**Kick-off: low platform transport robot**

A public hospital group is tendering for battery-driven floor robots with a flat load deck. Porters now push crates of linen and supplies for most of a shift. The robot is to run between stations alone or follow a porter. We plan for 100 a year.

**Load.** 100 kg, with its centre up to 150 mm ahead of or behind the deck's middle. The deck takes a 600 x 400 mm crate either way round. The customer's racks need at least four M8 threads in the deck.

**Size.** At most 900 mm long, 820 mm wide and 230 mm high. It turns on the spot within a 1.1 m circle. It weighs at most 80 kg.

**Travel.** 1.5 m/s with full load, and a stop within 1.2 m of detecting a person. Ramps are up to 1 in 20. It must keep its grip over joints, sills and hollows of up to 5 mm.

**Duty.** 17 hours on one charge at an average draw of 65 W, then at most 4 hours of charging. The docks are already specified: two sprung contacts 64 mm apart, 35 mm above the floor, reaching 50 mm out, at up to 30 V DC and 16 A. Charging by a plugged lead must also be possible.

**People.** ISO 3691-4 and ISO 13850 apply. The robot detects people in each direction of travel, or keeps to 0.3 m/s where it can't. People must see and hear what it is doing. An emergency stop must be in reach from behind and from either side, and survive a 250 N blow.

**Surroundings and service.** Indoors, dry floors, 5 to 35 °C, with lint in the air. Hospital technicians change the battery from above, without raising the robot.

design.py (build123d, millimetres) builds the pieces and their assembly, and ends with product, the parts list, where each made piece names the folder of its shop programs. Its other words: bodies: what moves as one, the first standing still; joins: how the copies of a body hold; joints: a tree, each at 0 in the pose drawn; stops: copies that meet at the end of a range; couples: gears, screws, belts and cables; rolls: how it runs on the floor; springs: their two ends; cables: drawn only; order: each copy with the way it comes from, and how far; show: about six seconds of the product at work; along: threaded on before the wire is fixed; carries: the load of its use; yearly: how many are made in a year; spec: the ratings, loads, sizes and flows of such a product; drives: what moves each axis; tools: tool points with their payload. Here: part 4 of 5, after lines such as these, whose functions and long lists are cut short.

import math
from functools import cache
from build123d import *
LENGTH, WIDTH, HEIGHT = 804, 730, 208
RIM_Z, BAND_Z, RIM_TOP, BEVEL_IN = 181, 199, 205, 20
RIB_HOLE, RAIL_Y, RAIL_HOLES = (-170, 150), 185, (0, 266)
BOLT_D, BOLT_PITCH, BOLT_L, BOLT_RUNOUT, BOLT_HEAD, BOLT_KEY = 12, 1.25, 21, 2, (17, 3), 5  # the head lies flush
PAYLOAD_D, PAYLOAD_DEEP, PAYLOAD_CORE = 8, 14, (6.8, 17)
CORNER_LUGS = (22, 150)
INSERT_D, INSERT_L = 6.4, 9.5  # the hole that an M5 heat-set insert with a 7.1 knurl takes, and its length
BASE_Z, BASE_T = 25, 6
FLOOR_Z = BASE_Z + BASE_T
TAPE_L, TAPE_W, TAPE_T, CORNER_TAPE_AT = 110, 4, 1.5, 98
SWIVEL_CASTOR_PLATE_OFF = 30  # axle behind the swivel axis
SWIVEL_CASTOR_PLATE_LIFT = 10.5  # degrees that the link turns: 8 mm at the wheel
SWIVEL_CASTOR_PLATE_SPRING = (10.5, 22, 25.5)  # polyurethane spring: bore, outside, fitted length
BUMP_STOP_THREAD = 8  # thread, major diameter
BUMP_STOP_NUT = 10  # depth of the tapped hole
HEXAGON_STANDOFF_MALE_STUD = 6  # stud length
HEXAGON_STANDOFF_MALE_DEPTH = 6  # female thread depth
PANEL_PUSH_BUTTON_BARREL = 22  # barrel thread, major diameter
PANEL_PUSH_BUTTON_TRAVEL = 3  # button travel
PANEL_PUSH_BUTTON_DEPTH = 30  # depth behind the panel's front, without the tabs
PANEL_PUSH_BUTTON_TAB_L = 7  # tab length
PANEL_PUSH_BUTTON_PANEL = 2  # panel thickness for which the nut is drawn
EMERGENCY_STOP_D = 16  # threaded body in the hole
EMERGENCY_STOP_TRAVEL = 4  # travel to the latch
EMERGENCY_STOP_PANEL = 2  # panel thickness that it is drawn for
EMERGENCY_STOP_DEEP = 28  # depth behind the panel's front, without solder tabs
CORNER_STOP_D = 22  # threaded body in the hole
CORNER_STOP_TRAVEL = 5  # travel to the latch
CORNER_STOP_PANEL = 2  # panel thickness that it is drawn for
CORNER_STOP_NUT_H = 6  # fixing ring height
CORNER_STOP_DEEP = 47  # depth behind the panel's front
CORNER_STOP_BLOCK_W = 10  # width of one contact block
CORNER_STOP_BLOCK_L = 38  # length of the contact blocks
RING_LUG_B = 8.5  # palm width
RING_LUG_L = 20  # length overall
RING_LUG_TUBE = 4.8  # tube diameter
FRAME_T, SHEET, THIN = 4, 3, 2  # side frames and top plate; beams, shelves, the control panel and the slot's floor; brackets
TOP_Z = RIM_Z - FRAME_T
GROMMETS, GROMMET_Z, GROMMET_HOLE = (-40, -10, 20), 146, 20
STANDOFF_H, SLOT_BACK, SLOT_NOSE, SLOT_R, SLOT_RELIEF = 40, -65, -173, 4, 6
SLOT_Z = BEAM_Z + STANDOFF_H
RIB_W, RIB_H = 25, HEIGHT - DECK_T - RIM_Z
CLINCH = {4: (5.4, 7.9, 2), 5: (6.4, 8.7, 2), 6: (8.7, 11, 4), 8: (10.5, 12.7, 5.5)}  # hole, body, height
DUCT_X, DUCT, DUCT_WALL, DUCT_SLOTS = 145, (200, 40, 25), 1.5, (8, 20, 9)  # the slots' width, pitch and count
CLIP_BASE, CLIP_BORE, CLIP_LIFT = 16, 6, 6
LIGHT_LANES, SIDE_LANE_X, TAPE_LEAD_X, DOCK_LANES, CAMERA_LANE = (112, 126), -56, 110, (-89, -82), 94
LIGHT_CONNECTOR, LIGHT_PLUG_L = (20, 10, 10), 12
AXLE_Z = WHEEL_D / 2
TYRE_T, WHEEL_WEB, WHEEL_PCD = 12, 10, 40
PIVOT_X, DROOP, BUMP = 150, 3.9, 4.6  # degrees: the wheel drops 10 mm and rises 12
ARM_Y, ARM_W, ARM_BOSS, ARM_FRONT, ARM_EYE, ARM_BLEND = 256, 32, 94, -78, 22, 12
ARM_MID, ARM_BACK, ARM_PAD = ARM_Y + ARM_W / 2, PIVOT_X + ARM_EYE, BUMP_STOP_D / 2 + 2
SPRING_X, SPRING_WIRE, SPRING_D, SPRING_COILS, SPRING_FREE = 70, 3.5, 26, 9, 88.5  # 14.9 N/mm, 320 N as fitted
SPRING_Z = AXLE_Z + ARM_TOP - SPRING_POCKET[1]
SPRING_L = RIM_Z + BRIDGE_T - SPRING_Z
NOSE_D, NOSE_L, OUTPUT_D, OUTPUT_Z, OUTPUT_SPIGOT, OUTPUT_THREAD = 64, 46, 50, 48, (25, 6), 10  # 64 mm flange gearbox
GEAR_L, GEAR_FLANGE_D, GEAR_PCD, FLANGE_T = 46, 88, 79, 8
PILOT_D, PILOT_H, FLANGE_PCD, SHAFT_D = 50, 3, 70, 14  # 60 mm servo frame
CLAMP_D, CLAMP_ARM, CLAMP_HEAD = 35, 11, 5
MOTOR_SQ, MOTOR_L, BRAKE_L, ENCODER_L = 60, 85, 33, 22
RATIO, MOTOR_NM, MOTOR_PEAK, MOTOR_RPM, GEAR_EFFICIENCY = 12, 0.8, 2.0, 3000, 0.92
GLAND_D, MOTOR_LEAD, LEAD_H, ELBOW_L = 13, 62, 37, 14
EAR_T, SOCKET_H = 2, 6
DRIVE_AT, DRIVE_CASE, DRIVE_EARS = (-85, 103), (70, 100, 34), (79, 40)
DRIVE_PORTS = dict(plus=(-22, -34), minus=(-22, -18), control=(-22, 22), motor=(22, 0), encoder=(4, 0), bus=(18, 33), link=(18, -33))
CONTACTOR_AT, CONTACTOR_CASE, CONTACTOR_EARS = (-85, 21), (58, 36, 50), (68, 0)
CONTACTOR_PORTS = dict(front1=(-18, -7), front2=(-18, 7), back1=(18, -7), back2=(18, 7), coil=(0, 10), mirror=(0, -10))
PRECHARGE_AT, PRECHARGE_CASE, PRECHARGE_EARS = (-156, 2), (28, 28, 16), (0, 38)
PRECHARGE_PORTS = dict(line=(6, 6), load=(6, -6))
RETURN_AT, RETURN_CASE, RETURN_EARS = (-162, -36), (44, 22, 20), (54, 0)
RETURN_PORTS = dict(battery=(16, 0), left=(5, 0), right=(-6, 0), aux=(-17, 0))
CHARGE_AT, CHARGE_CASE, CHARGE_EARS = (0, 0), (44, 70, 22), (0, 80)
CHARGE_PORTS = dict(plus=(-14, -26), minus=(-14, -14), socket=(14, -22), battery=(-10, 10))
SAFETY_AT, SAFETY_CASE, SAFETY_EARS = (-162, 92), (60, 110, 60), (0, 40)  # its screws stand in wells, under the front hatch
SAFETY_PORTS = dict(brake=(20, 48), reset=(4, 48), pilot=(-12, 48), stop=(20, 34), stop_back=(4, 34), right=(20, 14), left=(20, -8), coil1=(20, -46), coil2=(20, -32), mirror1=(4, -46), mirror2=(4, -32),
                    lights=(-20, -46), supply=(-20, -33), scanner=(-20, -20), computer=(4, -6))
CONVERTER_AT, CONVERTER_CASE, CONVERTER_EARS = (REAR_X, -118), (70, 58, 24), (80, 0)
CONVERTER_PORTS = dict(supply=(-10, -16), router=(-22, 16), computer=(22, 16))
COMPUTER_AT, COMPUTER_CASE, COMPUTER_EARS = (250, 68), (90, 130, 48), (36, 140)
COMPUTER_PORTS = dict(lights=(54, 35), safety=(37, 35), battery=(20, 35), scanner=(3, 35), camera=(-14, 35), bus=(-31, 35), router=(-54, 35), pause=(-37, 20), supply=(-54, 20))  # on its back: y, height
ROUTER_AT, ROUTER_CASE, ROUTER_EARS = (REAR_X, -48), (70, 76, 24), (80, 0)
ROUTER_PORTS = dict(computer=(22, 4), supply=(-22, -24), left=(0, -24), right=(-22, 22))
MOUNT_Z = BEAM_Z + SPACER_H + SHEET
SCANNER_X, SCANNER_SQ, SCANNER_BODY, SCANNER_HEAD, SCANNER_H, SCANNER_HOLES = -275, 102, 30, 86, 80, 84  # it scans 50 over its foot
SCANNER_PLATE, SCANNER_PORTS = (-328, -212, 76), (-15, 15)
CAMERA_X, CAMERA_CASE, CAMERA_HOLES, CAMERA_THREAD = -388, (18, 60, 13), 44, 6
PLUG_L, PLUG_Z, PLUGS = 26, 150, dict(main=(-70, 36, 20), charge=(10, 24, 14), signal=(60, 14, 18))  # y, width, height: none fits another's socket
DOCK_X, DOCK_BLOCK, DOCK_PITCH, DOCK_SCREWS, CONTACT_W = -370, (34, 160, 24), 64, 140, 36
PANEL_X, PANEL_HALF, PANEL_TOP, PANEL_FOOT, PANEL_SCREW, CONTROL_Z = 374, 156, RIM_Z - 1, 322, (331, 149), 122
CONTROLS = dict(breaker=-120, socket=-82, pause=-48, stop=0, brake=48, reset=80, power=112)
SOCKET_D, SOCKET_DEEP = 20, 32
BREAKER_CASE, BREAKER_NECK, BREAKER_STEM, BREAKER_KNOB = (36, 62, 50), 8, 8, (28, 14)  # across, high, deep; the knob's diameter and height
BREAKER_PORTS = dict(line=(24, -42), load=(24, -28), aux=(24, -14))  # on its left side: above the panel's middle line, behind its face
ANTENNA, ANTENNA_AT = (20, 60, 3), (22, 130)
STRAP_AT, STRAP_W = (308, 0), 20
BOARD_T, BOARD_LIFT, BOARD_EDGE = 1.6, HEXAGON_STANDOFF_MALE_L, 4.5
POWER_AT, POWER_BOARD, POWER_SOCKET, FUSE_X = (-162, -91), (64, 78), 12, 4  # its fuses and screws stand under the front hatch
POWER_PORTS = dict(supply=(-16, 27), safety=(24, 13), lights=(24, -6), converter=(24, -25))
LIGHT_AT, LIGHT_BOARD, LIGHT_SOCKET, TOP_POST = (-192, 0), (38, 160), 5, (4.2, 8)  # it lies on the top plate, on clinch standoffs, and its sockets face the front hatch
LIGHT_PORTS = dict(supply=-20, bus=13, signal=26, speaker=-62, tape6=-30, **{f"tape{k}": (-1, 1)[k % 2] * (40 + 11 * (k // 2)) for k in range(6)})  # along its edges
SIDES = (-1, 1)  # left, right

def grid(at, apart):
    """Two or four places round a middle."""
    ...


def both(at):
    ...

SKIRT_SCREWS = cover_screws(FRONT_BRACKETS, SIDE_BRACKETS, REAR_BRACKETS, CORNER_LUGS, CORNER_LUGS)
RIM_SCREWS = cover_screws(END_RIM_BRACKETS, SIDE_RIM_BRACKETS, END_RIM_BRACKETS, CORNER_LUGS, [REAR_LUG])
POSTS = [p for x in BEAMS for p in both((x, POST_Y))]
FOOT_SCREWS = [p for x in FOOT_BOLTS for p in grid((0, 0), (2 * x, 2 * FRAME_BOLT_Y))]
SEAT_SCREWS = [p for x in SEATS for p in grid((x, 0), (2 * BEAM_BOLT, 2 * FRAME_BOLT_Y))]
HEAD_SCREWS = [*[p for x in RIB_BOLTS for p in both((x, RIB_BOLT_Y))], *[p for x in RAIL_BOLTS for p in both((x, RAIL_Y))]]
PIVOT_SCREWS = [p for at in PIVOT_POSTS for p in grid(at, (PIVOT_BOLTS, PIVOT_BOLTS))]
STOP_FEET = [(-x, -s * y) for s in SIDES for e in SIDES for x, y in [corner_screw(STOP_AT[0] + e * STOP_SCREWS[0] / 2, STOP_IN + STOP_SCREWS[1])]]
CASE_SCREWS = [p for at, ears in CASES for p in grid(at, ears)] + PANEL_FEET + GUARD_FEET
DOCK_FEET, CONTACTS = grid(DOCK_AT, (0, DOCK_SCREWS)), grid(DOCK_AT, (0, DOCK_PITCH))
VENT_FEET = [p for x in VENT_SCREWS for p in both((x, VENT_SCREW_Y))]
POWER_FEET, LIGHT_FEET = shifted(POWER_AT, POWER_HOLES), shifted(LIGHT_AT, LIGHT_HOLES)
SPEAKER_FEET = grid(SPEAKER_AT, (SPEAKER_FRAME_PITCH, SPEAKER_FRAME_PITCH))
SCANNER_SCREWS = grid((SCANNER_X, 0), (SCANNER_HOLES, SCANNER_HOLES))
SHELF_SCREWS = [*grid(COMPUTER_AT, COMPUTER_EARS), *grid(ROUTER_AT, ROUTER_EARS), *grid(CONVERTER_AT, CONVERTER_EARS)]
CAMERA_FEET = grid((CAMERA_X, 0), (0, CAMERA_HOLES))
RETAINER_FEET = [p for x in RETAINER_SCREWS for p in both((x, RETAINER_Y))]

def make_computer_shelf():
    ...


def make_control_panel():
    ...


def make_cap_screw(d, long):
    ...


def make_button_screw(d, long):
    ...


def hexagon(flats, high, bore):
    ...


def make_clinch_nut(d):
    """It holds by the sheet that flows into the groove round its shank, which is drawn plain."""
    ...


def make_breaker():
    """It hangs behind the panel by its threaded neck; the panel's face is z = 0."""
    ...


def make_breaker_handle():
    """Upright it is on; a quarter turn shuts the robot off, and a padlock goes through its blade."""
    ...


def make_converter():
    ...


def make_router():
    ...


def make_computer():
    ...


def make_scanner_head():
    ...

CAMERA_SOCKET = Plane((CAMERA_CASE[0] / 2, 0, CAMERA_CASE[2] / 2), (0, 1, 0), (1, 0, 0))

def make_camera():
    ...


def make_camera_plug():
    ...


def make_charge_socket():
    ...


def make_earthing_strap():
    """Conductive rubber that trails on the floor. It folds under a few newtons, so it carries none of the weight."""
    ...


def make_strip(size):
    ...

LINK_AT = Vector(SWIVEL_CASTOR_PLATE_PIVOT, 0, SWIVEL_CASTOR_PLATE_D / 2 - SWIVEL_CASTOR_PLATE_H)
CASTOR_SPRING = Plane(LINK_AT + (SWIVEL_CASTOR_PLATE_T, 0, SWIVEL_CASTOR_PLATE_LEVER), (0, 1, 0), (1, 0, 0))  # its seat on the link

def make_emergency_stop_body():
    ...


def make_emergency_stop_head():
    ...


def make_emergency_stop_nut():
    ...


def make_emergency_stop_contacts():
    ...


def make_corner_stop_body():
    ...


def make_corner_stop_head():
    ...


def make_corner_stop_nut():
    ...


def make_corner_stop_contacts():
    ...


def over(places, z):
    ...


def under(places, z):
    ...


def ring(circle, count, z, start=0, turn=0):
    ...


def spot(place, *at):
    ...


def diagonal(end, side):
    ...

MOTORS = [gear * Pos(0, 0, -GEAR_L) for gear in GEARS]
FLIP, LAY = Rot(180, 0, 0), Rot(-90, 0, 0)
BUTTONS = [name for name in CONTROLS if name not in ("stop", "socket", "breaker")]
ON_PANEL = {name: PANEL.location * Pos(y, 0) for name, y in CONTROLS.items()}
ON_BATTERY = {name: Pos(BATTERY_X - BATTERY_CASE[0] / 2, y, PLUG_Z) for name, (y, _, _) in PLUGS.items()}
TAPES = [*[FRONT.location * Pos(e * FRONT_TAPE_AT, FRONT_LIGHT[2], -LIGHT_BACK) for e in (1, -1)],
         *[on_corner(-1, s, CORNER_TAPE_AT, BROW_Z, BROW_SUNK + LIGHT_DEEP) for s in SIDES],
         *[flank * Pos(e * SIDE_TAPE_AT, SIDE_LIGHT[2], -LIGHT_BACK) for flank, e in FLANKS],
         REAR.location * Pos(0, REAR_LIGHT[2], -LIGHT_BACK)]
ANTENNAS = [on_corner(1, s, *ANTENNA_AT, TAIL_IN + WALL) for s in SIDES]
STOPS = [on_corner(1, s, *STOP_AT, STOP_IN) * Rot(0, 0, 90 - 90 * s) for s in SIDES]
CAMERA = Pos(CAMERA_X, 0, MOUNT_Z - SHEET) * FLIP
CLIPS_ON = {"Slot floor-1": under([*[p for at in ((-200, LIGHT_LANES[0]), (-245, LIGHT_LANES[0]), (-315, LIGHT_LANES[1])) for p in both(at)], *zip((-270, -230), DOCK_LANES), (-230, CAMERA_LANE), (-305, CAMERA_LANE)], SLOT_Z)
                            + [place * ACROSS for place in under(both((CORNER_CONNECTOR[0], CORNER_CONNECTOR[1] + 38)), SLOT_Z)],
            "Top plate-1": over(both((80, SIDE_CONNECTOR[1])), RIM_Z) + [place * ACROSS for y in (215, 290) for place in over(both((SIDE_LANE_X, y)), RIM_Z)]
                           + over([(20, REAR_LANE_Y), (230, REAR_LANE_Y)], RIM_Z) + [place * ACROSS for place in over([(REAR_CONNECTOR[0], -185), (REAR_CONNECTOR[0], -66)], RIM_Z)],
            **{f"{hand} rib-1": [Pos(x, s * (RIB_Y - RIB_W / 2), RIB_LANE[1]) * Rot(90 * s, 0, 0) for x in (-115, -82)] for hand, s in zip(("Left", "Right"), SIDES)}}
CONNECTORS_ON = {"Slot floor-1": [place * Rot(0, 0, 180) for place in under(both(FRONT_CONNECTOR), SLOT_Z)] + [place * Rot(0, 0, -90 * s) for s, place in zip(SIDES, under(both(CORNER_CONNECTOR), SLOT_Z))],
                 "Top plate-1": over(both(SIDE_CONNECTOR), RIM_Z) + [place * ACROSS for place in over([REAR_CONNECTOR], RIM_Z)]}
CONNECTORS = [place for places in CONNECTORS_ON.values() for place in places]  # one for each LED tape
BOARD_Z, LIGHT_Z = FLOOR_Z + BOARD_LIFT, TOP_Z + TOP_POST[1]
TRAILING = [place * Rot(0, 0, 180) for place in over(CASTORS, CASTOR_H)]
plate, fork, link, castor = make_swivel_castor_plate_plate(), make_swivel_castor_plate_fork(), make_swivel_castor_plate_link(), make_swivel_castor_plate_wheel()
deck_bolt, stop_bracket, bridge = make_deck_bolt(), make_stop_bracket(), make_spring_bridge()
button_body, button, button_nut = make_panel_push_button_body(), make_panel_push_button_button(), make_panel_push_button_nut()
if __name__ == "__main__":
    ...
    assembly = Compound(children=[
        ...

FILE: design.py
        Pos(SCANNER_X, 0, MOUNT_Z) * make_scanner_head(),  # Scanner head-1
        *[place * make_clinch_nut(5) for place in under(SCANNER_SCREWS, MOUNT_Z - SHEET)],  # Scanner nut
        *[place * make_cap_screw(5, 35) for place in over(SCANNER_SCREWS, MOUNT_Z + SCANNER_BODY)],  # Scanner screw
        CAMERA * make_camera(),  # Camera-1
        CAMERA * CAMERA_SOCKET.location * make_camera_plug(),  # Camera plug-1
        *[place * make_button_screw(3, 8) for place in over(CAMERA_FEET, MOUNT_Z)],  # Camera screw
        Pos(0, 0, MOUNT_Z - SHEET) * make_computer_shelf(),  # Computer shelf-1
        Pos(*COMPUTER_AT, MOUNT_Z) * make_computer(),  # Computer-1
        Pos(*ROUTER_AT, MOUNT_Z) * make_router(),  # Router-1
        Pos(*CONVERTER_AT, MOUNT_Z) * make_converter(),  # Converter-1
        *[place * make_clinch_nut(4) for place in under(SHELF_SCREWS, MOUNT_Z - SHEET)],  # Shelf nut
        *[place * make_button_screw(4, 8) for place in over(SHELF_SCREWS, MOUNT_Z + EAR_T)],  # Shelf screw
        *[place * make_strip(ANTENNA) for place in ANTENNAS],  # Antenna
        Pos(*STRAP_AT, BASE_Z) * make_earthing_strap(),  # Earthing strap-1
        Pos(*STRAP_AT, BASE_Z - THIN) * FLIP * make_button_screw(4, 8),  # Strap screw-1
        Pos() * make_control_panel(),  # Control panel-1
        *[ON_PANEL[name] * button_body for name in BUTTONS],  # Button body
        *[ON_PANEL[name] * button for name in BUTTONS],  # Push button
        *[ON_PANEL[name] * Pos(0, 0, PANEL_PUSH_BUTTON_PANEL - SHEET) * button_nut for name in BUTTONS],  # Button nut
        ON_PANEL["stop"] * make_emergency_stop_body(),  # Emergency stop body-1
        ON_PANEL["stop"] * make_emergency_stop_head(),  # Emergency stop head-1
        ON_PANEL["stop"] * Pos(0, 0, EMERGENCY_STOP_PANEL - SHEET) * make_emergency_stop_nut(),  # Emergency stop nut-1
        ON_PANEL["stop"] * make_emergency_stop_contacts(),  # Emergency stop contacts-1
        *[place * stop_bracket for place in STOPS],  # Stop bracket
        *[place * make_clinch_nut(5) for place in under(STOP_FEET, TOP_Z - SHEET)],  # Bracket nut
        *[place * make_button_screw(5, 12) for place in over(STOP_FEET, RIM_Z)],  # Bracket screw
        *[place * make_corner_stop_body() for place in STOPS],  # Corner emergency stop body
        *[place * make_corner_stop_head() for place in STOPS],  # Corner emergency stop head
        *[place * Pos(0, 0, CORNER_STOP_PANEL - SHEET) * make_corner_stop_nut() for place in STOPS],  # Corner emergency stop nut
        *[place * make_corner_stop_contacts() for place in STOPS],  # Corner emergency stop contacts
        ON_PANEL["socket"] * make_charge_socket(),  # Charge socket-1
        ON_PANEL["socket"] * Pos(0, 0, -SHEET - 3) * hexagon(23, 3, SOCKET_D),  # Socket nut-1
        ON_PANEL["breaker"] * make_breaker(),  # Breaker-1
        ON_PANEL["breaker"] * make_breaker_handle(),  # Breaker handle-1
        ON_PANEL["breaker"] * hexagon(27, 4, PANEL_PUSH_BUTTON_BARREL),  # Breaker nut-1
    ])


# ---------------------------------------------------------------- Pieces

SKIN, BLACK, BRIGHT = "#48484a paint", "#19191b paint", "anodised aluminium"
ALU_SHEET, ALU, STEEL = "aluminium 5052-H32", "aluminium 6061-T6", "mild steel S235"
MADE = [
    (["Front cover", "Left cover", "Right cover", "Rear cover"], "ABS", SKIN),
    (["Front rim", "Left corner", "Right corner", "Left rim corner", "Right rim corner", "Left rear corner", "Right rear corner"], "PETG", SKIN),
    (["Cover bracket", "Tail bracket", "Rim bracket", "Vent ledge"], "ABS", "black plastic"),
    (["Dock block"], "PETG", "black plastic"),
    (["Front light", "Corner light", "Side light", "Rear light"], "acrylic", "#9be05a plastic"),
    (["Camera window"], "acrylic", "#38383b plastic"),
    (["Deck", "Left rib", "Right rib", "Deck rail", "Beam post", "Swing arm", "Pivot post"], ALU, BRIGHT),
    (["Left vent", "Right vent"], ALU_SHEET, SKIN),
    (["Base plate", "Top plate", "Slot floor"], ALU_SHEET, BLACK),
    (["Left frame", "Right frame", "Scanner plate", "Computer shelf", "Battery retainer", "Splash guard"], ALU_SHEET, "aluminium"),
    (["Cross beam", "Rear beam", "Spring bridge", "Spring cap", "Battery tray", "Control panel"], STEEL, BLACK),
    (["Stop bracket"], STEEL, "#f2c200 paint"),
    (["Pivot pin"], "steel C45", "blackened steel"),
    (["Drive spring"], "spring steel", "zinc steel"),
    (["Deck bolt"], "stainless steel 303", "stainless steel"),
    (["Battery mat", "Battery pad"], "rubber", "black rubber"),
    (["Filter mat"], "foam", "black foam"),
    (["Dock contact"], "copper", "nickel"),
    (["Power board", "Light board"], "FR4", "green plastic"),
]
STANDARD = {  # the screws are bought with a locking patch
    "ISO7380 M3x6": ["Board screw", "Speaker screw"], "ISO7380 M3x8": ["Camera screw"], "ISO7380 M4x8": ["Floor screw", "Case screw", "Shelf screw", "Strap screw", "Tray screw"],
    "ISO7380 M4x12": ["Vent screw", "Dock screw"], "ISO7380 M4x14": ["Mount screw"], "ISO7380 M5x10": ["Retainer screw", "Contact screw", "Buffer screw"], "ISO7380 M5x12": ["Cover screw", "Bracket screw"],
    "ISO7380 M5x16": ["Rim screw"], "ISO7380 M6x12": ["Beam screw"], "ISO7380 M6x16": ["Frame screw", "Base screw"], "ISO7380 M6x25": ["Post screw"], "ISO7380 M8x12": ["Castor bolt"], "ISO7380 M8x20": ["Bump stop screw"],
    "ISO4762 M4x14": ["Collar screw"], "ISO4762 M5x20": ["Motor screw"], "ISO4762 M5x35": ["Scanner screw"], "ISO4762 M5x40": ["Gearbox screw"],
    "ISO4762 M6x18": ["Wheel screw"], "ISO4762 M6x20": ["Rib screw"], "ISO4762 M6x25": ["Rail screw"], "ISO4762 M6x30": ["Spring screw"],
    "CLINCH M4": ["Beam nut", "Shelf nut"], "CLINCH M5": ["Top plate nut", "Scanner nut", "Bracket nut"], "CLINCH M6": ["Frame nut", "Rib nut"],
    "STANDOFF M3x8": ["Top standoff"], "STANDOFF M4x8": ["Vent standoff"], "ISO2338 5x12": ["Post dowel"],
}
PITCH = {3: 0.5, 4: 0.7, 5: 0.8, 6: 1, 8: 1.25}


def thread(male, d, start, end, places=((0, 0),), pitch=None):
    return [{"male": male, "d": d, "pitch": pitch or PITCH[d], "from": [x, y, start], "to": [x, y, end]} for x, y in places]


def unit(name, material, finish, grams, threads=None):
    return {"bought": name, "material": material, "finish": finish, "grams": grams, **({"threads": threads} if threads else {})}


MOTOR = "brushless servo motor, 60 mm frame, 24 V 250 W, 0.8 N m, 3000 rpm, with 0.8 N m spring brake and two-channel encoder"
GEARBOX = "planetary wheel gearbox with output flange, 64 mm, two stages, 12:1, 30 N m, sealed bearings for 2300 N"
WHEEL = "flange-mounted drive wheel 150 x 40, polyurethane on aluminium, 250 kg"
CASTOR = "spring-loaded swivel castor, top plate 77 x 67, 75 x 25 polyurethane, 75 kg, 8 mm of travel at 90 N/mm"
SCANNER = "safety laser scanner, 275 degrees, 40 m, 24 V 4 W"
STOP = "emergency stop button 16 mm, 30 mm head, twist release, 2 NC"
CORNER_STOP = "emergency stop button 22 mm, 40 mm head, twist release, 2 NC"
BUTTON = "panel push button 22 mm, momentary, flush, 5 A, lit 24 V"
SOCKET = "circular panel socket 20 mm, 2 poles 20 A and 2 pilot pins"
LOUDSPEAKER = "flat loudspeaker 52 x 52 x 12, neodymium magnet, 8 ohm, 3 W"
BREAKER = "DC circuit breaker 40 A, 48 V, for a 22 mm panel hole, with a lockable rotary handle and a fused 10 A tap"
BUFFER = "rubber foot 30 x 15, screw hole M5, 21 kg"
BUMP_STOP = "rubber bump stop 40 x 40, one tapped hole M8, 710 N steady, 130 N/mm"
CONNECTOR = "latching connector, 2 poles 3 A, with a self-adhesive socket"
INSERT = unit("brass heat-set insert M5 x 9.5, knurl 7.1, for a 6.4 hole", "brass", "brass", 1.3, thread(False, 5, 0, -INSERT_L))
UNITS = {
    "Motor case": unit(MOTOR, "aluminium", "black paint", 380), "Motor stator": unit(MOTOR, "laminated steel and copper", "copper", 480), "Motor rotor": unit(MOTOR, "steel", "steel", 360),
    "Brake magnet": unit(MOTOR, "steel", "zinc steel", 450), "Brake disc": unit(MOTOR, "steel", "steel", 40), "Encoder housing": unit(MOTOR, "aluminium", "black paint", 80), "Encoder disc": unit(MOTOR, "steel", "steel", 12),
    "Gearbox housing": unit(GEARBOX, "steel", "steel", 950, thread(False, 5, -GEAR_L, 16 - GEAR_L, grid((0, 0), (FLANGE_PCD / math.sqrt(2),) * 2)) + thread(False, 5, 0, -FLANGE_T, grid((0, 0), (GEAR_PCD / math.sqrt(2),) * 2))),
    "Gearbox output": unit(GEARBOX, "steel", "steel", 750, thread(False, 6, OUTPUT_Z, OUTPUT_Z - OUTPUT_THREAD, [tuple(place.position)[:2] for place in ring(WHEEL_PCD, 6, 0)])),
    "Gearbox input": unit(GEARBOX, "steel", "steel", 110, [{"male": False, "d": 4, "pitch": 0.7, "from": [CLAMP_ARM, -0.75, 10 - GEAR_L], "to": [CLAMP_ARM, -11, 10 - GEAR_L]}]),
    "Wheel centre": unit(WHEEL, "aluminium", "aluminium", 560), "Tyre": unit(WHEEL, "rubber", "#2a2a2c rubber", 250),
    "Pin circlip": unit("shaft circlip DIN 471 20 x 1.2, groove 19 x 1.3", "spring steel", "blackened steel", 1.3),
    "Pin shim": unit("shim ring 20 x 28 x 1, steel, DIN 988", "steel strip, cold rolled", "steel", 2.4),
    "Pivot bush": unit("flanged plain bush 20 x 23 x 16.5, flange 30, plastic", "filled pa6 with solid lubricant", "dark grey plastic", 3.1),
    "Buffer": unit(BUFFER, "rubber", "black rubber", 9.9), "Buffer washer": unit(BUFFER, "zinc steel", "zinc steel", 0.8),
    "Bump stop": unit(BUMP_STOP, "rubber", "black rubber", 54), "Bump stop plate": unit(BUMP_STOP, "zinc steel", "zinc steel", 24, thread(False, BUMP_STOP_THREAD, 0, BUMP_STOP_NUT)),
    "Castor nut": unit("self-clinching nut M8", "zinc steel", "zinc steel", 3.5, thread(False, 8, CLINCH[8][2], -0.9)), "Cover insert": INSERT, "Dock insert": INSERT,
    "Castor plate": unit(CASTOR, "zinc steel", "zinc steel", 153), "Castor fork": unit(CASTOR, "zinc steel", "zinc steel", 235), "Castor wheel": unit(CASTOR, "rubber", "grey", 87),
    "Castor link": unit(CASTOR, "zinc steel", "zinc steel", 90), "Castor spring": unit(CASTOR, "rubber", "red rubber", 9),
    "Grommet": unit("nylon snap bushing for a 20 mm hole, bore 17, 4 mm panel", "PA6", "black plastic", 0.9),
    "Wiring duct": unit("slotted wiring duct 25 x 40 with lid, self-adhesive, 200 long", "PVC", "grey plastic", 42), "Cable clip": unit("self-adhesive cable clip, 6 mm", "PA6", "black plastic", 0.7),
    "Ring terminal": unit("bare ring terminal 4 mm2, M5", "copper, tinned", "tin", 1.5),
    "Light socket": unit(CONNECTOR, "PA6", "white plastic", 2), "Light plug": unit(CONNECTOR, "PA6", "white plastic", 1),
    "Spacer": unit("aluminium spacer, plain, M4 x 5", "aluminium", "aluminium", 0.5),
    "Floor standoff": unit("hexagon standoff, male and female, M4 x 40", "brass", "nickel", 13, thread(True, 4, 0, -8) + thread(False, 4, STANDOFF_H, STANDOFF_H - 10)),
    "Board standoff": unit("male-female hexagon standoff M3 x 10 + 6, 5.5 across flats, brass", "brass", "brass", 2.2, thread(True, 3, -0.75, -HEXAGON_STANDOFF_MALE_STUD) + thread(False, 3, BOARD_LIFT, BOARD_LIFT - HEXAGON_STANDOFF_MALE_DEPTH)),
    "Battery": unit("LiFePO4 battery 25.6 V 45 Ah, 80 A peak, in a steel case with two handles, with fuse, thermistor, protection board with CAN and switched charge port", "steel", "#23405e paint", 12500),
    "Battery plug": unit("keyed battery plug, 2 poles 75 A", "PC", "red plastic", 40), "Charge plug": unit("keyed battery plug, 2 poles 30 A", "PC", "yellow plastic", 15),
    "Signal plug": unit("keyed plug, 8 poles 2 A", "PC", "black plastic", 8), "Camera plug": unit("USB 3 camera lead, 1.5 m, with a moulded USB-C plug", "PVC", "black plastic", 4),
    "Servo drive": unit("servo drive 24 V, 15 A, 35 A peak, CANopen, safe torque off, brake output", "aluminium", "dark grey paint", 330),
    "Contactor": unit("DC contactor 80 A, coil 24 V 2 W, mirror contact", "PA6-GF30", "black plastic", 190),
    "Breaker": unit(BREAKER, "PBT-GF30", "grey plastic", 140, thread(True, PANEL_PUSH_BUTTON_BARREL, -SHEET, BREAKER_NECK, pitch=1)), "Breaker handle": unit(BREAKER, "PA6", "black plastic", 6),
    "Breaker nut": unit(BREAKER, "nickel brass", "nickel", 8, thread(False, PANEL_PUSH_BUTTON_BARREL, 0, 4, pitch=1)),
    "Precharge resistor": unit("wire-wound resistor 22 ohm in an aluminium case, rated for 50 J pulses", "aluminium", "aluminium", 30),
    "Charge module": unit("ideal diode module, 2 inputs 40 V 20 A, with a 20 A fuse at its output", "aluminium", "aluminium", 90),
    "Return block": unit("distribution block, 4 ways, 100 A", "PA6-GF30", "blue plastic", 60),
    "Safety controller": unit("safety controller 24 V 4 W, with speed monitor, two-channel outputs and Ethernet", "PC", "yellow plastic", 380),
    "Converter": unit("isolated DC converter 24 V to 12 V 60 W", "aluminium", "aluminium", 190),
    "Computer": unit("fanless computer 12 V 25 W, with inertial sensor, two CAN, RS-485 and three Ethernet ports", "aluminium", "dark grey paint", 850),
    "Router": unit("wireless router 12 V 4 W", "aluminium", "grey paint", 140),
    "Earthing strap": unit("antistatic strap of conductive rubber, 20 x 2, with a brass eyelet", "rubber", "black rubber", 3),
    "Antenna": unit("adhesive patch antenna 2.4 and 5 GHz", "ABS", "black plastic", 6),
    "Scanner base": unit(SCANNER, "aluminium", "black paint", 470), "Scanner head": unit(SCANNER, "PC", "black plastic", 200),
    "Camera": unit("depth camera, 87 x 58 degrees, USB-C, 5 V 2 W", "aluminium", "black paint", 30, thread(False, 3, 0, CAMERA_THREAD, grid((0, 0), (0, CAMERA_HOLES)))),
    "Speaker frame": unit(LOUDSPEAKER, "zinc steel", "zinc steel", 28), "Speaker magnet": unit(LOUDSPEAKER, "neodymium", "nickel", 7),
    "Speaker cone": unit(LOUDSPEAKER, "paper", "black paper", 1.4), "Speaker terminals": unit(LOUDSPEAKER, "tinned brass on fibre board", "tin", 0.4),
    "LED tape": unit("green LED tape 24 V 1 W, 4 x 110, self-adhesive, with a plug-in lead", "silicone", "#9be05a plastic", 1),
    "Button body": unit(BUTTON, "stainless steel 304", "stainless steel", 28.8, thread(True, PANEL_PUSH_BUTTON_BARREL, 0, -16, pitch=1)), "Push button": unit(BUTTON, "stainless steel 304", "stainless steel", 4.8),
    "Button nut": unit(BUTTON, "nickel brass", "nickel", 5, thread(False, PANEL_PUSH_BUTTON_BARREL, -2, -5, pitch=1)),
    "Emergency stop body": unit(STOP, "pa6", "yellow plastic", 5, thread(True, EMERGENCY_STOP_D, -9.5, -0.5, pitch=1)), "Emergency stop head": unit(STOP, "pa6", "red plastic", 6),
    "Emergency stop nut": unit(STOP, "pa6", "grey plastic", 1.5, thread(False, EMERGENCY_STOP_D, -5.9, -2, pitch=1)), "Emergency stop contacts": unit(STOP, "pa6", "grey plastic", 5),
    "Corner emergency stop body": unit(CORNER_STOP, "pa6", "black plastic", 14, thread(True, CORNER_STOP_D, -13, -0.5, pitch=1.5)), "Corner emergency stop head": unit(CORNER_STOP, "pa6", "red plastic", 14),
    "Corner emergency stop nut": unit(CORNER_STOP, "pa6", "grey plastic", 4, thread(False, CORNER_STOP_D, -CORNER_STOP_PANEL - CORNER_STOP_NUT_H, -CORNER_STOP_PANEL, pitch=1.5)),
    "Corner emergency stop contacts": unit(CORNER_STOP, "pa6", "grey plastic", 28),
    "Charge socket": unit(SOCKET, "zinc", "nickel", 25, thread(True, SOCKET_D, 0, -10, pitch=1)), "Socket nut": unit(SOCKET, "brass", "nickel", 4, thread(False, SOCKET_D, 0, 3, pitch=1)),
}
PIECES = {name: {"folder": name.lower().replace(" ", "_"), "material": material, "finish": finish} for names, material, finish in MADE for name in names}
PIECES |= {name: {"bought": size} for size, names in STANDARD.items() for name in names} | UNITS
PIECES["Deck bolt"]["threads"] = thread(True, BOLT_D, -BOLT_L, -BOLT_RUNOUT, pitch=BOLT_PITCH) + thread(False, PAYLOAD_D, BOLT_HEAD[1], BOLT_HEAD[1] - PAYLOAD_DEEP)
for name, places in (("Left rib", RIB_HOLE[:1]), ("Right rib", RIB_HOLE[:1]), ("Deck rail", RAIL_HOLES)):
    PIECES[name]["threads"] = thread(False, BOLT_D, 0, -RIB_H, [(x, 0) for x in places], BOLT_PITCH)
PIECES["Floor screw"]["finish"] = PIECES["Rim screw"]["finish"] = PIECES["Cover screw"]["finish"] = "blackened steel"
for name in ("Grommet", "Pin circlip", "Speaker cone"):
    PIECES[name]["flexible"] = True


def copies(name, first, last=None):
    return [f"{name}-{k}" for k in range(first, (last or first) + 1)]


def share(name, count, k):
    """The k-th lot of so many copies."""
    return copies(name, (k - 1) * count + 1, k * count)


def each(k, *names):
    return [f"{name}-{k}" for name in names]


def by_host(name, lots):
    hosts = [host for host, places in lots.items() for _ in places]
    return {host: [f"{name}-{k}" for k, own in enumerate(hosts, 1) if own == host] for host in lots}


def beside(name, places, test):
    return [f"{name}-{k}" for k, p in enumerate(places, 1) if test(*p)]


# ---------------------------------------------------------------- Bodies, joints and joins

HANDS = [(1, -1, "left"), (2, 1, "right")]
CASTOR_NAMES = ["front left", "front right", "rear left", "rear right"]
FRAME_NUTS = {s: beside("Frame nut", FOOT_SCREWS + SEAT_SCREWS + HEAD_SCREWS, lambda x, y: y * s > 0) for s in SIDES}
BEAM_NUTS = {"Cross beam-1": copies("Beam nut", 1, 8), "Rear beam-1": copies("Beam nut", 9, 12)}
CASTOR_NUTS = {host: share("Castor nut", 8, k) for k, host in enumerate(BEAM_NUTS, 1)}
TOP_NUTS = copies("Top plate nut", 1, len(RIM_SCREWS + RETAINER_FEET)) + copies("Rib nut", 1, 4) + copies("Top standoff", 1, len(LIGHT_FEET + SPEAKER_FEET))
STUCK, SOCKETS = by_host("Cable clip", CLIPS_ON), by_host("Light socket", CONNECTORS_ON)
# What is glued or melted into each piece of the skin
BRACKETS = {"Front cover-1": copies("Cover bracket", 1, 4), "Left cover-1": copies("Cover bracket", 5, 6) + copies("Rim bracket", 1, 3) + ["Vent ledge-1"],
            "Right cover-1": copies("Cover bracket", 7, 8) + copies("Rim bracket", 4, 6) + ["Vent ledge-2"],
            "Rear cover-1": copies("Tail bracket", 1, 2) + copies("Rim bracket", 7, 8)}
INSERTED = [*copies("Cover bracket", 1, 8), *copies("Tail bracket", 1, 2), *[f"{name} corner-1" for name in ("Left", "Right", "Left rear", "Right rear") for _ in CORNER_LUGS]]
LIGHTS = [("Front light-1", "Front cover-1"), ("Front light-2", "Front cover-1"), ("Corner light-1", "Left corner-1"), ("Corner light-2", "Right corner-1"), ("Side light-1", "Left cover-1"), ("Side light-2", "Right cover-1"), ("Rear light-1", "Rear cover-1")]

bodies, joints, stops, couples, drives, springs = {"frame": ["Base plate-1"]}, [], [], [], [], []
joins = [*[[b, host, "glue"] for lots in (BRACKETS, STUCK, SOCKETS) for host, glued in lots.items() for b in glued],
         *[[f"Cover insert-{k}", host, "press"] for k, host in enumerate(INSERTED, 1)], *[[n, "Dock block-1", "press"] for n in copies("Dock insert", 1, 2)],  # knurled inserts, melted in
         *[[light, cover, "glue"] for light, cover in LIGHTS], *[[f"LED tape-{k}", light, "glue"] for k, (light, _) in enumerate(LIGHTS, 1)],
         *[[n, host, "press"] for lots in (BEAM_NUTS, CASTOR_NUTS) for host, nuts in lots.items() for n in nuts], *[[n, "Top plate-1", "press"] for n in TOP_NUTS],
         *[[n, host, "press"] for name, count, host in (("Shelf nut", len(SHELF_SCREWS), "Computer shelf-1"), ("Scanner nut", 4, "Scanner plate-1")) for n in copies(name, 1, count)],
         ["Battery mat-1", "Battery tray-1", "glue"], ["Camera window-1", "Front cover-1", "glue"],
         *[[plug, "Battery-1", "press"] for plug in each(1, "Battery plug", "Charge plug", "Signal plug")], ["Camera plug-1", "Camera-1", "press"]]  # the plugs go in by hand and hold by their sprung contacts
for k, s, hand in HANDS:
    Hand, y = hand.capitalize(), s * ARM_MID
    bodies[f"{hand} arm"] = [*each(k, "Swing arm", "Gearbox housing", "Motor case", "Motor stator", "Brake magnet", "Encoder housing"), *share("Pivot bush", 2, k), *share("Gearbox screw", 4, k), *share("Motor screw", 4, k)]
    bodies[f"{hand} wheel"] = [*each(k, "Wheel centre", "Tyre", "Gearbox output"), *share("Wheel screw", 6, k)]
    bodies[f"{hand} rotor"] = each(k, "Motor rotor", "Brake disc", "Encoder disc", "Gearbox input", "Collar screw")
    joints += [{"name": f"{hand} swing", "type": "hinge", "on": "frame", "moves": f"{hand} arm", "at": [PIVOT_X, y, AXLE_Z], "axis": [0, 1, 0], "range": [-DROOP, BUMP]},
               {"name": f"{hand} wheel", "type": "hinge", "on": f"{hand} arm", "moves": f"{hand} wheel", "at": [0, y, AXLE_Z], "axis": [0, -1, 0]},
               {"name": f"{hand} rotor", "type": "hinge", "on": f"{hand} arm", "moves": f"{hand} rotor", "at": [0, s * (ARM_Y - GEAR_L - MOTOR_L / 2), AXLE_Z], "axis": [0, -1, 0]}]
    stops += [{"joint": f"{hand} swing", "at": at, "between": each(k, "Swing arm", name)} for at, name in ((-DROOP, "Buffer"), (BUMP, "Bump stop"))]
    springs.append({"copy": f"Drive spring-{k}", "from": [f"{hand} arm", [SPRING_X, y, SPRING_Z]], "to": ["frame", [SPRING_X, y, SPRING_Z + SPRING_L]]})
    bodies[f"{hand} stop head"] = [f"Corner emergency stop head-{k}"]
    joints.append({"name": f"{hand} emergency stop", "type": "slide", "on": "frame", "moves": f"{hand} stop head", "at": list(STOPS[k - 1].position), "axis": diagonal(-1, -s), "range": [0, CORNER_STOP_TRAVEL]})
    couples.append({"follows": f"{hand} rotor", "drive": f"{hand} wheel", "ratio": RATIO, "between": each(k, "Gearbox input", "Gearbox output"), "unit": True})
    drives.append({"joint": f"{hand} wheel", "by": each(k, "Motor stator", "Motor rotor"), "rated": round(MOTOR_NM * RATIO * GEAR_EFFICIENCY, 1), "peak": round(MOTOR_PEAK * RATIO * GEAR_EFFICIENCY), "speed": 6 * MOTOR_RPM / RATIO, "brake": True})
    joins += [*[[c, f"Swing arm-{k}", "press"] for c in share("Pivot bush", 2, k)],  # the bushes are sold oversize, and drawn at their bore's size
              *[[c, f"Pivot post-{k}", "press"] for c in (f"Pivot pin-{k}", *share("Post dowel", 2, k))], [*each(k, "Pin circlip", "Pivot pin"), "snap"], [*each(k, "Gearbox input", "Motor rotor"), "clamp"],
              [*each(k, "Battery pad", "Battery retainer"), "glue"], [f"Filter mat-{k}", f"{Hand} vent-1", "glue"], [f"Antenna-{k}", f"{Hand} rear corner-1", "glue"],
              *[[n, f"{Hand} frame-1", "press"] for n in FRAME_NUTS[s]], *[[g, f"{Hand} frame-1", "snap"] for g in share("Grommet", 3, k)], [f"Wiring duct-{k}", f"{Hand} frame-1", "glue"],
              *[[n, f"Stop bracket-{k}", "press"] for n in share("Bracket nut", 2, k)], *[[post, f"{Hand} vent-1", "press"] for post in beside("Vent standoff", VENT_FEET, lambda x, y: y * s > 0)]]
for k, (name, place) in enumerate(zip(CASTOR_NAMES, TRAILING), 1):
    bodies[f"{name} fork"], bodies[f"{name} link"], bodies[f"{name} castor"] = each(k, "Castor fork", "Castor spring"), [f"Castor link-{k}"], [f"Castor wheel-{k}"]
    joints += [{"name": f"{name} swivel", "type": "hinge", "on": "frame", "moves": f"{name} fork", "at": spot(place, 0, 0, 0), "axis": [0, 0, 1]},
               {"name": f"{name} link", "type": "hinge", "on": f"{name} fork", "moves": f"{name} link", "at": spot(place, *LINK_AT), "axis": [0, -1, 0], "range": [0, SWIVEL_CASTOR_PLATE_LIFT]},
               {"name": f"{name} castor", "type": "hinge", "on": f"{name} link", "moves": f"{name} castor", "at": spot(place, -SWIVEL_CASTOR_PLATE_OFF, 0, LINK_AT.Z), "axis": [0, -1, 0]}]
    stops += [{"joint": f"{name} link", "at": at, "between": each(k, "Castor link", "Castor fork")} for at in (0, SWIVEL_CASTOR_PLATE_LIFT)]
    seat = place * CASTOR_SPRING.location
    springs.append({"copy": f"Castor spring-{k}", "from": [f"{name} link", spot(seat, 0, 0, 0)], "to": [f"{name} fork", spot(seat, 0, 0, SWIVEL_CASTOR_PLATE_SPRING[2])]})
bodies["breaker handle"], bodies["stop head"] = ["Breaker handle-1"], ["Emergency stop head-1"]
joints += [{"name": "breaker", "type": "hinge", "on": "frame", "moves": "breaker handle", "at": [PANEL_X, CONTROLS["breaker"], CONTROL_Z], "axis": [1, 0, 0], "range": [0, 90], "holds_by": ["Breaker handle-1", "Breaker-1"]},
           {"name": "emergency stop", "type": "slide", "on": "frame", "moves": "stop head", "at": [PANEL_X, CONTROLS["stop"], CONTROL_Z], "axis": [-1, 0, 0], "range": [0, EMERGENCY_STOP_TRAVEL]}]
for k, name in enumerate(BUTTONS, 1):
    bodies[f"{name} button"] = [f"Push button-{k}"]
    joints.append({"name": name, "type": "slide", "on": "frame", "moves": f"{name} button", "at": [PANEL_X, CONTROLS[name], CONTROL_Z], "axis": [-1, 0, 0], "range": [0, PANEL_PUSH_BUTTON_TRAVEL]})


# ---------------------------------------------------------------- Order of assembly

ABOVE, BELOW, AHEAD, BEHIND = [0, 0, 1], [0, 0, -1], [-1, 0, 0], [1, 0, 0]


def put(names, way=None, travel=250):
    return {"put": [names] if isinstance(names, str) else names, **({"from": way, "travel": travel} if way else {})}


def built(name, steps, way, travel=250):
    """A group that is built aside, and then put in."""
    return [{"group": name, "steps": steps}, put(f"@{name}", way, travel)]


def every(name, count, way, travel=40):
    return put(copies(name, 1, count), way, travel)


def pivot_post(k, s, hand):
    return built(f"{hand} pivot", [put(f"Pivot post-{k}"), put(f"Pivot pin-{k}", [0, -s, 0], 100), put(share("Post dowel", 2, k), BELOW, 20)], ABOVE)


def drive_module(k, s, hand):
    """Built on the bench, it slides onto its pin from the side; a circlip holds it. Its spring then drops in from above."""
    out, back = [0, s, 0], [0, -s, 0]
    steps = [
        put(f"Swing arm-{k}"), put(f"Pivot bush-{2 * k - 1}", [0, -1, 0], 30), put(f"Pivot bush-{2 * k}", [0, 1, 0], 30),
        *built(f"{hand} gearbox", [put(each(k, "Gearbox housing", "Gearbox output", "Gearbox input")), put(f"Collar screw-{k}", ABOVE, 50)], back, 70), put(share("Gearbox screw", 4, k), out, 50),
        put(each(k, "Motor case", "Motor stator", "Motor rotor", "Brake magnet", "Brake disc", "Encoder housing", "Encoder disc"), back, 50), put(share("Motor screw", 4, k), back, 25),
        put(each(k, "Wheel centre", "Tyre"), out, 50), put(share("Wheel screw", 6, k), out, 40)]
    return [*built(f"{hand} drive", steps, out, WIDTH / 2), put(f"Pin shim-{k}", out, 60), put(f"Pin circlip-{k}", out, 60),
            put(f"Drive spring-{k}", ABOVE, 90), put(f"Spring cap-{k}", ABOVE, 30), put(share("Spring screw", 2, k), ABOVE, 50)]


def castor(k):
    """It goes in and comes out through its well in the base plate."""
    bolts = [{"put": share("Castor bolt", 4, k)[i::2], "path": [[0, 0, -14], [0, 12 * s, 0], [0, 0, -100]]} for i, s in enumerate(SIDES)]
    return [put(each(k, "Castor plate", "Castor fork", "Castor link", "Castor spring", "Castor wheel"), BELOW, 110), *bolts]


def connectors(host, way):
    return [put([socket, socket.replace("socket", "plug")], way, 20) for socket in SOCKETS[host]]


def cross_beam(name, host):
    return built(name, [put(host), put(BEAM_NUTS[host], BELOW, 30), put(CASTOR_NUTS[host], ABOVE, 40)], ABOVE)

def corner_stop(k, s, hand):
    """Built on its bracket, which is then screwed under the top plate."""
    out, back = diagonal(1, s), diagonal(-1, -s)
    body, head, nut, contacts = [f"Corner emergency stop {part}-{k}" for part in ("body", "head", "nut", "contacts")]
    return built(f"{hand} stop", [put(f"Stop bracket-{k}"), put(share("Bracket nut", 2, k), BELOW, 10), put([body, head], out, 40), put(nut, back, 50), put(contacts, back, 30)], BELOW, 50)


def side_frame(k, s, hand):
    nuts = FRAME_NUTS[s]
    return built(f"{hand} frame", [put(f"{hand.capitalize()} frame-1"), put(nuts[:8], ABOVE, 15), put(nuts[8:], BELOW, 15), put([*share("Grommet", 3, k), f"Wiring duct-{k}"], [0, s, 0], 80)], ABOVE)


def cover(name, way):
    """A piece of the skin with its brackets, ledge, inserts, lights and antenna."""
    back, glued = [-v for v in way], BRACKETS.get(name, [])
    inserts = [f"Cover insert-{k}" for k, host in enumerate(INSERTED, 1) if host in (name, *glued)]
    ledges = [copy for copy in glued if "ledge" in copy]
    lots = (([copy for copy in glued if copy not in ledges], back, 60), (ledges, BELOW, 20), (inserts, BELOW, 20))
    steps = [put(name), *[put(*lot) for lot in lots if lot[0]]]
    for k, (light, host) in enumerate(LIGHTS, 1):
        if host == name:
            steps += [put(light, way, 30), put(f"LED tape-{k}", back, 30)]
    if name == "Front cover-1":
        steps.append(put("Camera window-1", way, 20))
    if "rear corner" in name:
        steps.append(put(f"Antenna-{1 if way[1] < 0 else 2}", back, 30))
    return built(name[:-2].lower(), steps, way, 100) if len(steps) > 1 else [put(name, way, 100)]


order = [
    put("Base plate-1"), every("Beam post", 4, ABOVE), *pivot_post(*HANDS[0]), *pivot_post(*HANDS[1]), every("Base screw", len(POSTS + PIVOT_SCREWS), BELOW), put("Earthing strap-1", BELOW, 30), put("Strap screw-1", BELOW, 40),
    *[put(each(k, "Buffer", "Buffer washer"), ABOVE, 30) for k in (1, 2)], every("Buffer screw", 2, ABOVE),
    *built("dock", [put("Dock block-1"), every("Dock insert", 2, ABOVE), every("Dock contact", 2, ABOVE), every("Ring terminal", 2, ABOVE), every("Contact screw", 2, ABOVE)], ABOVE), every("Dock screw", 2, ABOVE),
    every("Splash guard", 4, ABOVE, 250), put("Battery tray-1", ABOVE), every("Tray screw", 4, ABOVE), put("Battery mat-1", ABOVE, 40),
    every("Board standoff", 4, ABOVE), put("Power board-1", ABOVE), every("Board screw", 4, ABOVE),
    put(copies("Servo drive", 1, 2) + copies("Contactor", 1, 2) + each(1, "Precharge resistor", "Return block", "Charge module", "Safety controller"), ABOVE),
    *built("controls", [put("Control panel-1"), *[put(each(k, "Button body", "Push button"), BEHIND, 50) for k in range(1, 5)], put("Charge socket-1", BEHIND, 50), put(each(1, "Emergency stop body", "Emergency stop head"), BEHIND, 50),
                        put(copies("Button nut", 1, 4) + each(1, "Emergency stop nut", "Socket nut"), AHEAD, 50), put("Emergency stop contacts-1", AHEAD, 30),
                        put("Breaker-1", AHEAD, 30), put("Breaker nut-1", BEHIND, 30), put("Breaker handle-1", BEHIND, 30)], ABOVE),
    every("Case screw", len(CASE_SCREWS), ABOVE, 250),
    *cross_beam("front beam", "Cross beam-1"), *cross_beam("rear beam", "Rear beam-1"), put(copies("Beam screw", 9, 12), ABOVE, 30),
    every("Spacer", 8, ABOVE, 20),
    *built("scanner mount", [put("Scanner plate-1"), every("Scanner nut", 4, BELOW), put("Camera-1", BELOW, 30), every("Camera screw", 2, ABOVE), put("Camera plug-1", BEHIND, 20)], ABOVE),
    *built("computer", [put("Computer shelf-1"), every("Shelf nut", len(SHELF_SCREWS), BELOW), put(each(1, "Computer", "Router", "Converter"), ABOVE, 30), every("Shelf screw", len(SHELF_SCREWS), ABOVE)], ABOVE), every("Mount screw", 8, ABOVE),
    every("Floor standoff", 4, ABOVE), *side_frame(*HANDS[0]), *side_frame(*HANDS[1]), every("Frame screw", 8, BELOW), every("Beam screw", 8, BELOW),
    *built("slot", [put("Slot floor-1"), put(STUCK["Slot floor-1"], BELOW, 20), *connectors("Slot floor-1", BELOW)], ABOVE), every("Floor screw", 4, ABOVE),
    *built("top", [put("Top plate-1"), put(TOP_NUTS, BELOW, 40), *corner_stop(*HANDS[0]), *corner_stop(*HANDS[1]), every("Bracket screw", 4, ABOVE), put(STUCK["Top plate-1"], ABOVE, 20), *connectors("Top plate-1", ABOVE)], ABOVE),
    put(each(1, "Left rib", "Right rib") + copies("Deck rail", 1, 2), ABOVE, 50), every("Rail screw", len(HEAD_SCREWS), ABOVE), every("Rib screw", 4, ABOVE),
    *[put(STUCK[f"{hand.capitalize()} rib-1"], [0, -s, 0], 20) for _, s, hand in HANDS], every("Spring bridge", 2, ABOVE), every("Post screw", len(PIVOT_SCREWS), ABOVE),
    *[put(each(k, "Bump stop", "Bump stop plate"), [0, s, 0], 100) for k, s, _ in HANDS], every("Bump stop screw", 2, ABOVE),
    put(each(1, "Scanner base", "Scanner head"), ABOVE), every("Scanner screw", 4, ABOVE, 100),
    put("Light board-1", ABOVE, 40), put(copies("Board screw", 5, 4 + len(LIGHT_FEET)), ABOVE, 40), put(each(1, "Speaker frame", "Speaker magnet", "Speaker cone", "Speaker terminals"), ABOVE, 40), every("Speaker screw", 4, ABOVE),
    *drive_module(*HANDS[0]), *drive_module(*HANDS[1]), *[step for k in range(1, 5) for step in castor(k)],
    *[step for _, s, hand in HANDS for end, name in ((-1, "corner"), (-1, "rim corner"), (1, "rear corner")) for step in cover(f"{hand.capitalize()} {name}-1", diagonal(end, s))],
    *cover("Front cover-1", AHEAD), *cover("Front rim-1", AHEAD), *cover("Left cover-1", [0, -1, 0]), *cover("Right cover-1", [0, 1, 0]), *cover("Rear cover-1", BEHIND),
    every("Cover screw", len(SKIRT_SCREWS), BELOW), every("Rim screw", len(RIM_SCREWS), ABOVE),
    *[step for k, s, hand in HANDS for step in built(f"{hand} vent", [put(f"{hand.capitalize()} vent-1"), put(beside("Vent standoff", VENT_FEET, lambda x, y: y * s > 0), ABOVE, 20), put(f"Filter mat-{k}", [0, -s, 0], 50)], [0, s, 0], 80)],
    every("Vent screw", 4, BELOW),
    put("Battery-1", ABOVE), {"put": each(1, "Battery plug", "Charge plug", "Signal plug"), "path": [[-55, 0, 0], [0, 0, 100]]},
    *[step for k, _, hand in HANDS for step in built(f"{hand} retainer", [put(f"Battery retainer-{k}"), put(f"Battery pad-{k}", BELOW, 20)], ABOVE)], every("Retainer screw", 4, ABOVE),
    put("Deck-1", ABOVE, 50), every("Deck bolt", 6, ABOVE),
]


# ---------------------------------------------------------------- The harness

def cable(d, colour, *corners, start="frame"):
    """A cable along straight runs, bent at each corner to a little over three diameters. Up to the end of its first bend it rides on the body that it starts from."""
    points = [Vector(*p) for p in corners]
    ways = [(b - a).normalized() for a, b in zip(points, points[1:])]
    through = [(points[0], ways[0])]
    for at, a, b in zip(points[1:], ways, ways[1:]):
        reach = 3.2 * d * math.tan(math.radians(a.get_angle(b)) / 2)
        through += [(at - a * reach, a), (at + b * reach, b)]
    through.append((points[-1], ways[-1]))
    return {"d": d, "finish": f"{colour} rubber", "through": [[start if k < 3 else "frame", [round(v, 2) for v in p], [round(v, 4) for v in way]] for k, (p, way) in enumerate(through)]}


def loop(d, colour, a, b, z, *by):
    """Up from one socket to a height, across, and down into another."""
    return cable(d, colour, a, (*a[:2], z), *[(*p, z) for p in by], (*b[:2], z), b)


def sockets(at, ports, z):
    return {name: (at[0] + x, at[1] + y, z) for name, (x, y) in ports.items()}


def on_case(at, case, ports, foot=FLOOR_Z):
    return sockets(at, ports, foot + case[2] + SOCKET_H)


def down_to(socket, z):
    return (*socket[:2], z), socket


def behind(place, along, thick, run=25):
    """Straight into the back of a tape or an antenna."""
    return [spot(place, along, 0, -thick - far) for far in (run, 0)]


def lane(side, grommet, z, inside):
    """Forward along a side frame's duct, each grommet's cables in their own lane, and in through that grommet."""
    return (DUCT_END, side * LANES[grommet], z), (GROMMETS[grommet], side * LANES[grommet], z), (GROMMETS[grommet], side * inside, z)


def control(name, x, lift=0, pin=0):
    deep = {"stop": EMERGENCY_STOP_DEEP, "socket": SOCKET_DEEP}.get(name, PANEL_PUSH_BUTTON_DEPTH + PANEL_PUSH_BUTTON_TAB_L)
    return (PANEL_X - deep, CONTROLS[name] + pin, CONTROL_Z + lift), (x, CONTROLS[name] + pin, CONTROL_Z + lift)


def into_stop(k, end):
    """Into the upper or lower terminals of a corner's emergency stop."""
    return [spot(STOPS[k], CORNER_STOP_BLOCK_W / 2, end * (CORNER_STOP_BLOCK_L / 2 - 5), -CORNER_STOP_DEEP - run) for run in (20, 0)]


def breaker(name, grommet, z):
    x, y, high = spot(ON_PANEL["breaker"], -BREAKER_CASE[0] / 2 - SOCKET_H, *BREAKER_PORTS[name])
    return (x, y, high), (x, -LANES[grommet], z)


def computer(name, x):
    y, z = COMPUTER_AT[1] + COMPUTER_PORTS[name][0], MOUNT_Z + COMPUTER_PORTS[name][1]
    return (COMPUTER_AT[0] + COMPUTER_CASE[0] / 2 + SOCKET_H, y, z), (x, y, z)


def plug(name, x, pin=0, lift=0):
    """Straight out of one of the battery's plugs."""
    back = spot(ON_BATTERY[name], -PLUG_L, pin, lift)
    return back, (x, *back[1:])


def into_lug(k, y):
    """Down to a dock contact's level, and into its ring terminal."""
    x, at = CONTACTS[k]
    return (x, y, LUG_Z), (x, at - RING_LUG_L + RING_LUG_B / 2, LUG_Z)


def light_port(name, x, pin=0):
    """Straight out of a socket on the light board's edge."""
    edge, y, z = LIGHT_AT[0] + math.copysign(LIGHT_BOARD[0] / 2 - LIGHT_SOCKET, x - LIGHT_AT[0]), LIGHT_AT[1] + LIGHT_PORTS[name] + pin, LIGHT_Z + LIGHT_SOCKET
    return (edge, y, z), (x, y, z)


def under_floor(k, x, y):
    """From a tape's socket on the light board down the front hatch, into its lane under the slot's floor."""
    start, turn = light_port(f"tape{k}", x)
    return start, turn, (x, turn[1], 168), (x, y, 168), (x, y, UNDER_FLOOR)


def into_socket(k):
    return [spot(CONNECTORS[k], -LIGHT_CONNECTOR[0] / 2 - run, 0, CLIP_LIFT) for run in (12, 0)]


def pigtail(k, run, along, last, *by):
    """An LED tape's own lead, from its plug."""
    out = [spot(CONNECTORS[k], LIGHT_CONNECTOR[0] / 2 + LIGHT_PLUG_L + far, 0, CLIP_LIFT) for far in (0, run)]
    return cable(2, "white", *out, *by, *behind(TAPES[k], along, TAPE_T, last))


def scanner(k, x):
    return (x, SCANNER_PORTS[k], MOUNT_Z + SCANNER_BODY / 2), (SCANNER_X + SCANNER_SQ / 2 + SOCKET_H, SCANNER_PORTS[k], MOUNT_Z + SCANNER_BODY / 2)


drive = {s: on_case(at, DRIVE_CASE, DRIVE_PORTS) for s, at in zip(SIDES, both(DRIVE_AT))}
k1, k2 = (on_case(at, CONTACTOR_CASE, CONTACTOR_PORTS) for at in both(CONTACTOR_AT))
precharge, charge = on_case(PRECHARGE_AT, PRECHARGE_CASE, PRECHARGE_PORTS), on_case(CHARGE_AT, CHARGE_CASE, CHARGE_PORTS)
minus, safety = on_case(RETURN_AT, RETURN_CASE, RETURN_PORTS), on_case(SAFETY_AT, SAFETY_CASE, SAFETY_PORTS)
converter, router = on_case(CONVERTER_AT, CONVERTER_CASE, CONVERTER_PORTS, MOUNT_Z), on_case(ROUTER_AT, ROUTER_CASE, ROUTER_PORTS, MOUNT_Z)
power = sockets(POWER_AT, POWER_PORTS, BOARD_Z + POWER_SOCKET)
aux = {pole: (power["supply"][0], power["supply"][1] + e * 2.5, power["supply"][2]) for pole, e in (("plus", 1), ("minus", -1))}
LOW, MID, HIGH, UNDER_FLOOR, OVER_TOP = GROMMET_Z - 5, GROMMET_Z, GROMMET_Z + 5, SLOT_Z - CLIP_LIFT, RIM_Z + CLIP_LIFT  # heights of the runs
LUG_Z, CAMERA_Z = FLOOR_Z + DOCK_BLOCK[2] + THIN + RING_LUG_TUBE / 2, MOUNT_Z - SHEET - CAMERA_CASE[2] / 2
LANES, DUCT_END = (201, 192, 183), DUCT_X + DUCT[0] / 2 + 15

# Rails:
#   25.6 V battery, 45 Ah, 80 A peak -> 40 A breaker on the rear panel -> two 80 A contactors in series -> both servo drives (2 x 12.5 A, 2 x 31 A peak) on 6 mm2; return by the return block.
#     A 22 ohm resistor bridges the first contactor. The second closes half a second before the first, so the drives' capacitors fill at 1.2 A.
#   25.6 V auxiliary, 10 A tap behind the breaker -> power board: fuses for the safety controller (5 A), light board (2 A) and converter (5 A).
#   12 V, 5 A from the converter -> computer (which feeds the camera 5 V) and router.
#   29.2 V, 16 A charge from the dock contacts (on 4 mm2) or the rear socket -> a diode for each in the charge module, so that neither is ever live from inside -> its 20 A fuse -> the battery's charge port, on 2.5 mm2.
#   Over a shift it draws 66 W: 41 W for the electronics, and 64 W for traction and brakes two fifths of the time. The plates, deck and vents shed that with a rise of about 10 K, without a fan.
# Each motor, with its brake, hangs on its servo drive by a power cable, and its encoder by a second one; the drive passes the encoder's second channel to the safety controller.
# The safety controller feeds the scanner and the drives' logic and brakes (24 V). It reads the scanner and the three emergency stops, in series (two channels each), reset and brake release,
#   both contactors' mirror contacts (no reset if one has welded) and the rear socket's pilot pins (no driving while a charger is plugged in).
#   The stop loop leaves it by the right duct, runs through the right corner's, the panel's and the left corner's stop, and comes back by the left duct.
#   At a stop the drives brake at 1.5 m/s2 under its watch; then it cuts both contactor coils and both brakes. No sensor looks back, so it holds reversing to 0.3 m/s, and turns on the spot to 0.6 rad/s.
# The computer reads scanner (Ethernet), camera (USB) and pause button, and commands the drives by CAN. A second CAN reaches the battery's board: state of charge, the charge current that confirms docking,
#   and the on/off button, which wakes that board and has the computer shut down before the board cuts off.
#   By Ethernet it reads the safety controller's state and asks for the docking field, which that grants only under 0.3 m/s.
# The light board switches seven LED tapes and the speaker as the computer tells it by RS-485; three state lines from the safety controller override that.
cables = [
    # Traction
    cable(5, "red", *breaker("line", 1, MID), *lane(-1, 1, MID, 150), *plug("main", GROMMETS[1], -9)[::-1]),
    cable(5, "red", *breaker("load", 0, MID), *lane(-1, 0, MID, 135), (-80, -70, 144), *down_to(k1["front1"], 144)),
    cable(5, "black", *plug("main", -100, 9), *down_to(minus["battery"], PLUG_Z)),
    loop(5, "red", k1["back2"], k2["back2"], 108),
    loop(5, "red", k2["front2"], drive[1]["plus"], 108),
    loop(5, "red", k2["front1"], drive[-1]["plus"], 132, (-116, -20), (-116, -95)),
    loop(5, "black", minus["left"], drive[-1]["minus"], 95),
    loop(5, "black", minus["right"], drive[1]["minus"], 136, (-161, 20)),
    loop(2.5, "red", k1["front2"], precharge["line"], 100),
    loop(2.5, "red", k1["back1"], precharge["load"], 104, (-92, -21), (-120, -21)),
    *[cable(7, "orange", spot(MOTORS[k - 1], 0, LEAD_H, -MOTOR_LEAD - ELBOW_L), (0, s * 90, AXLE_Z + LEAD_H), *down_to(drive[s]["motor"], 122), start=f"{hand} arm") for k, s, hand in HANDS],
    *[cable(4, "green", *[spot(MOTORS[k - 1], 0, 0, -MOTOR_L - BRAKE_L - ENCODER_L - SOCKET_H - run) for run in (0, 16)], (0, s * 48, 118), *down_to(drive[s]["encoder"], 132), start=f"{hand} arm") for k, s, hand in HANDS],
    # Charging
    *[cable(4, colour, *down_to(charge[pole], 124)[::-1], (-130, y, 143), (-165, y, UNDER_FLOOR), (CONTACTS[0][0], y, UNDER_FLOOR), *down)
      for colour, pole, y, down in zip(("red", "black"), ("plus", "minus"), DOCK_LANES, (into_lug(0, DOCK_LANES[0]), ((CONTACTS[1][0], -14, 88), *into_lug(1, -14))))],
    cable(6, "black", *control("socket", 312), (312, -LANES[2], 128), *lane(-1, 2, MID, 140), (16, -100, 124), *down_to(charge["socket"], 124)),
    cable(6, "black", *plug("charge", charge["battery"][0]), charge["battery"]),
    # Auxiliary supply
    cable(3, "red", *breaker("aux", 0, HIGH), *lane(-1, 0, HIGH, 145), (-130, -145, HIGH), (-155, -120, 120), *down_to(aux["plus"], 120)),
    loop(3, "black", minus["aux"], aux["minus"], 80, (-194, -53)),
    loop(4, "grey", power["safety"], safety["supply"], 113, (-193, -45), (-193, 30)),
    cable(4, "grey", *down_to(power["lights"], 150)[::-1], (-152, LIGHT_PORTS["supply"], 160), *light_port("supply", -152)[::-1]),
    cable(4, "grey", *down_to(power["converter"], LOW)[::-1], *lane(-1, 0, LOW, 150)[::-1], (306, -LANES[0], LOW), (306, -172, LOW), (306, -146, 158), *down_to(converter["supply"], 158)),
    cable(3, "grey", *down_to(converter["computer"], 153)[::-1], (311, -90, 153), (311, -55, 133), *computer("supply", 311)[::-1]),
    loop(3, "grey", converter["router"], router["supply"], 153),
    # Stop circuit
    cable(4, "yellow", safety["scanner"], (*safety["scanner"][:2], 126), *scanner(0, -190)),
    loop(3, "yellow", safety["coil1"], k1["coil"], 120, (-120, 0)),
    loop(3, "yellow", safety["coil2"], k2["coil"], 120, (-110, 44)),
    loop(3, "yellow", safety["mirror1"], k1["mirror"], 113, (-140, -10), (-112, -38)),
    loop(3, "yellow", safety["mirror2"], k2["mirror"], 125, (-120, 52), (-78, 44)),
    loop(4, "yellow", safety["right"], drive[1]["control"], 114),
    loop(4, "yellow", safety["left"], drive[-1]["control"], 157, (-126, 60), (-126, -50)),
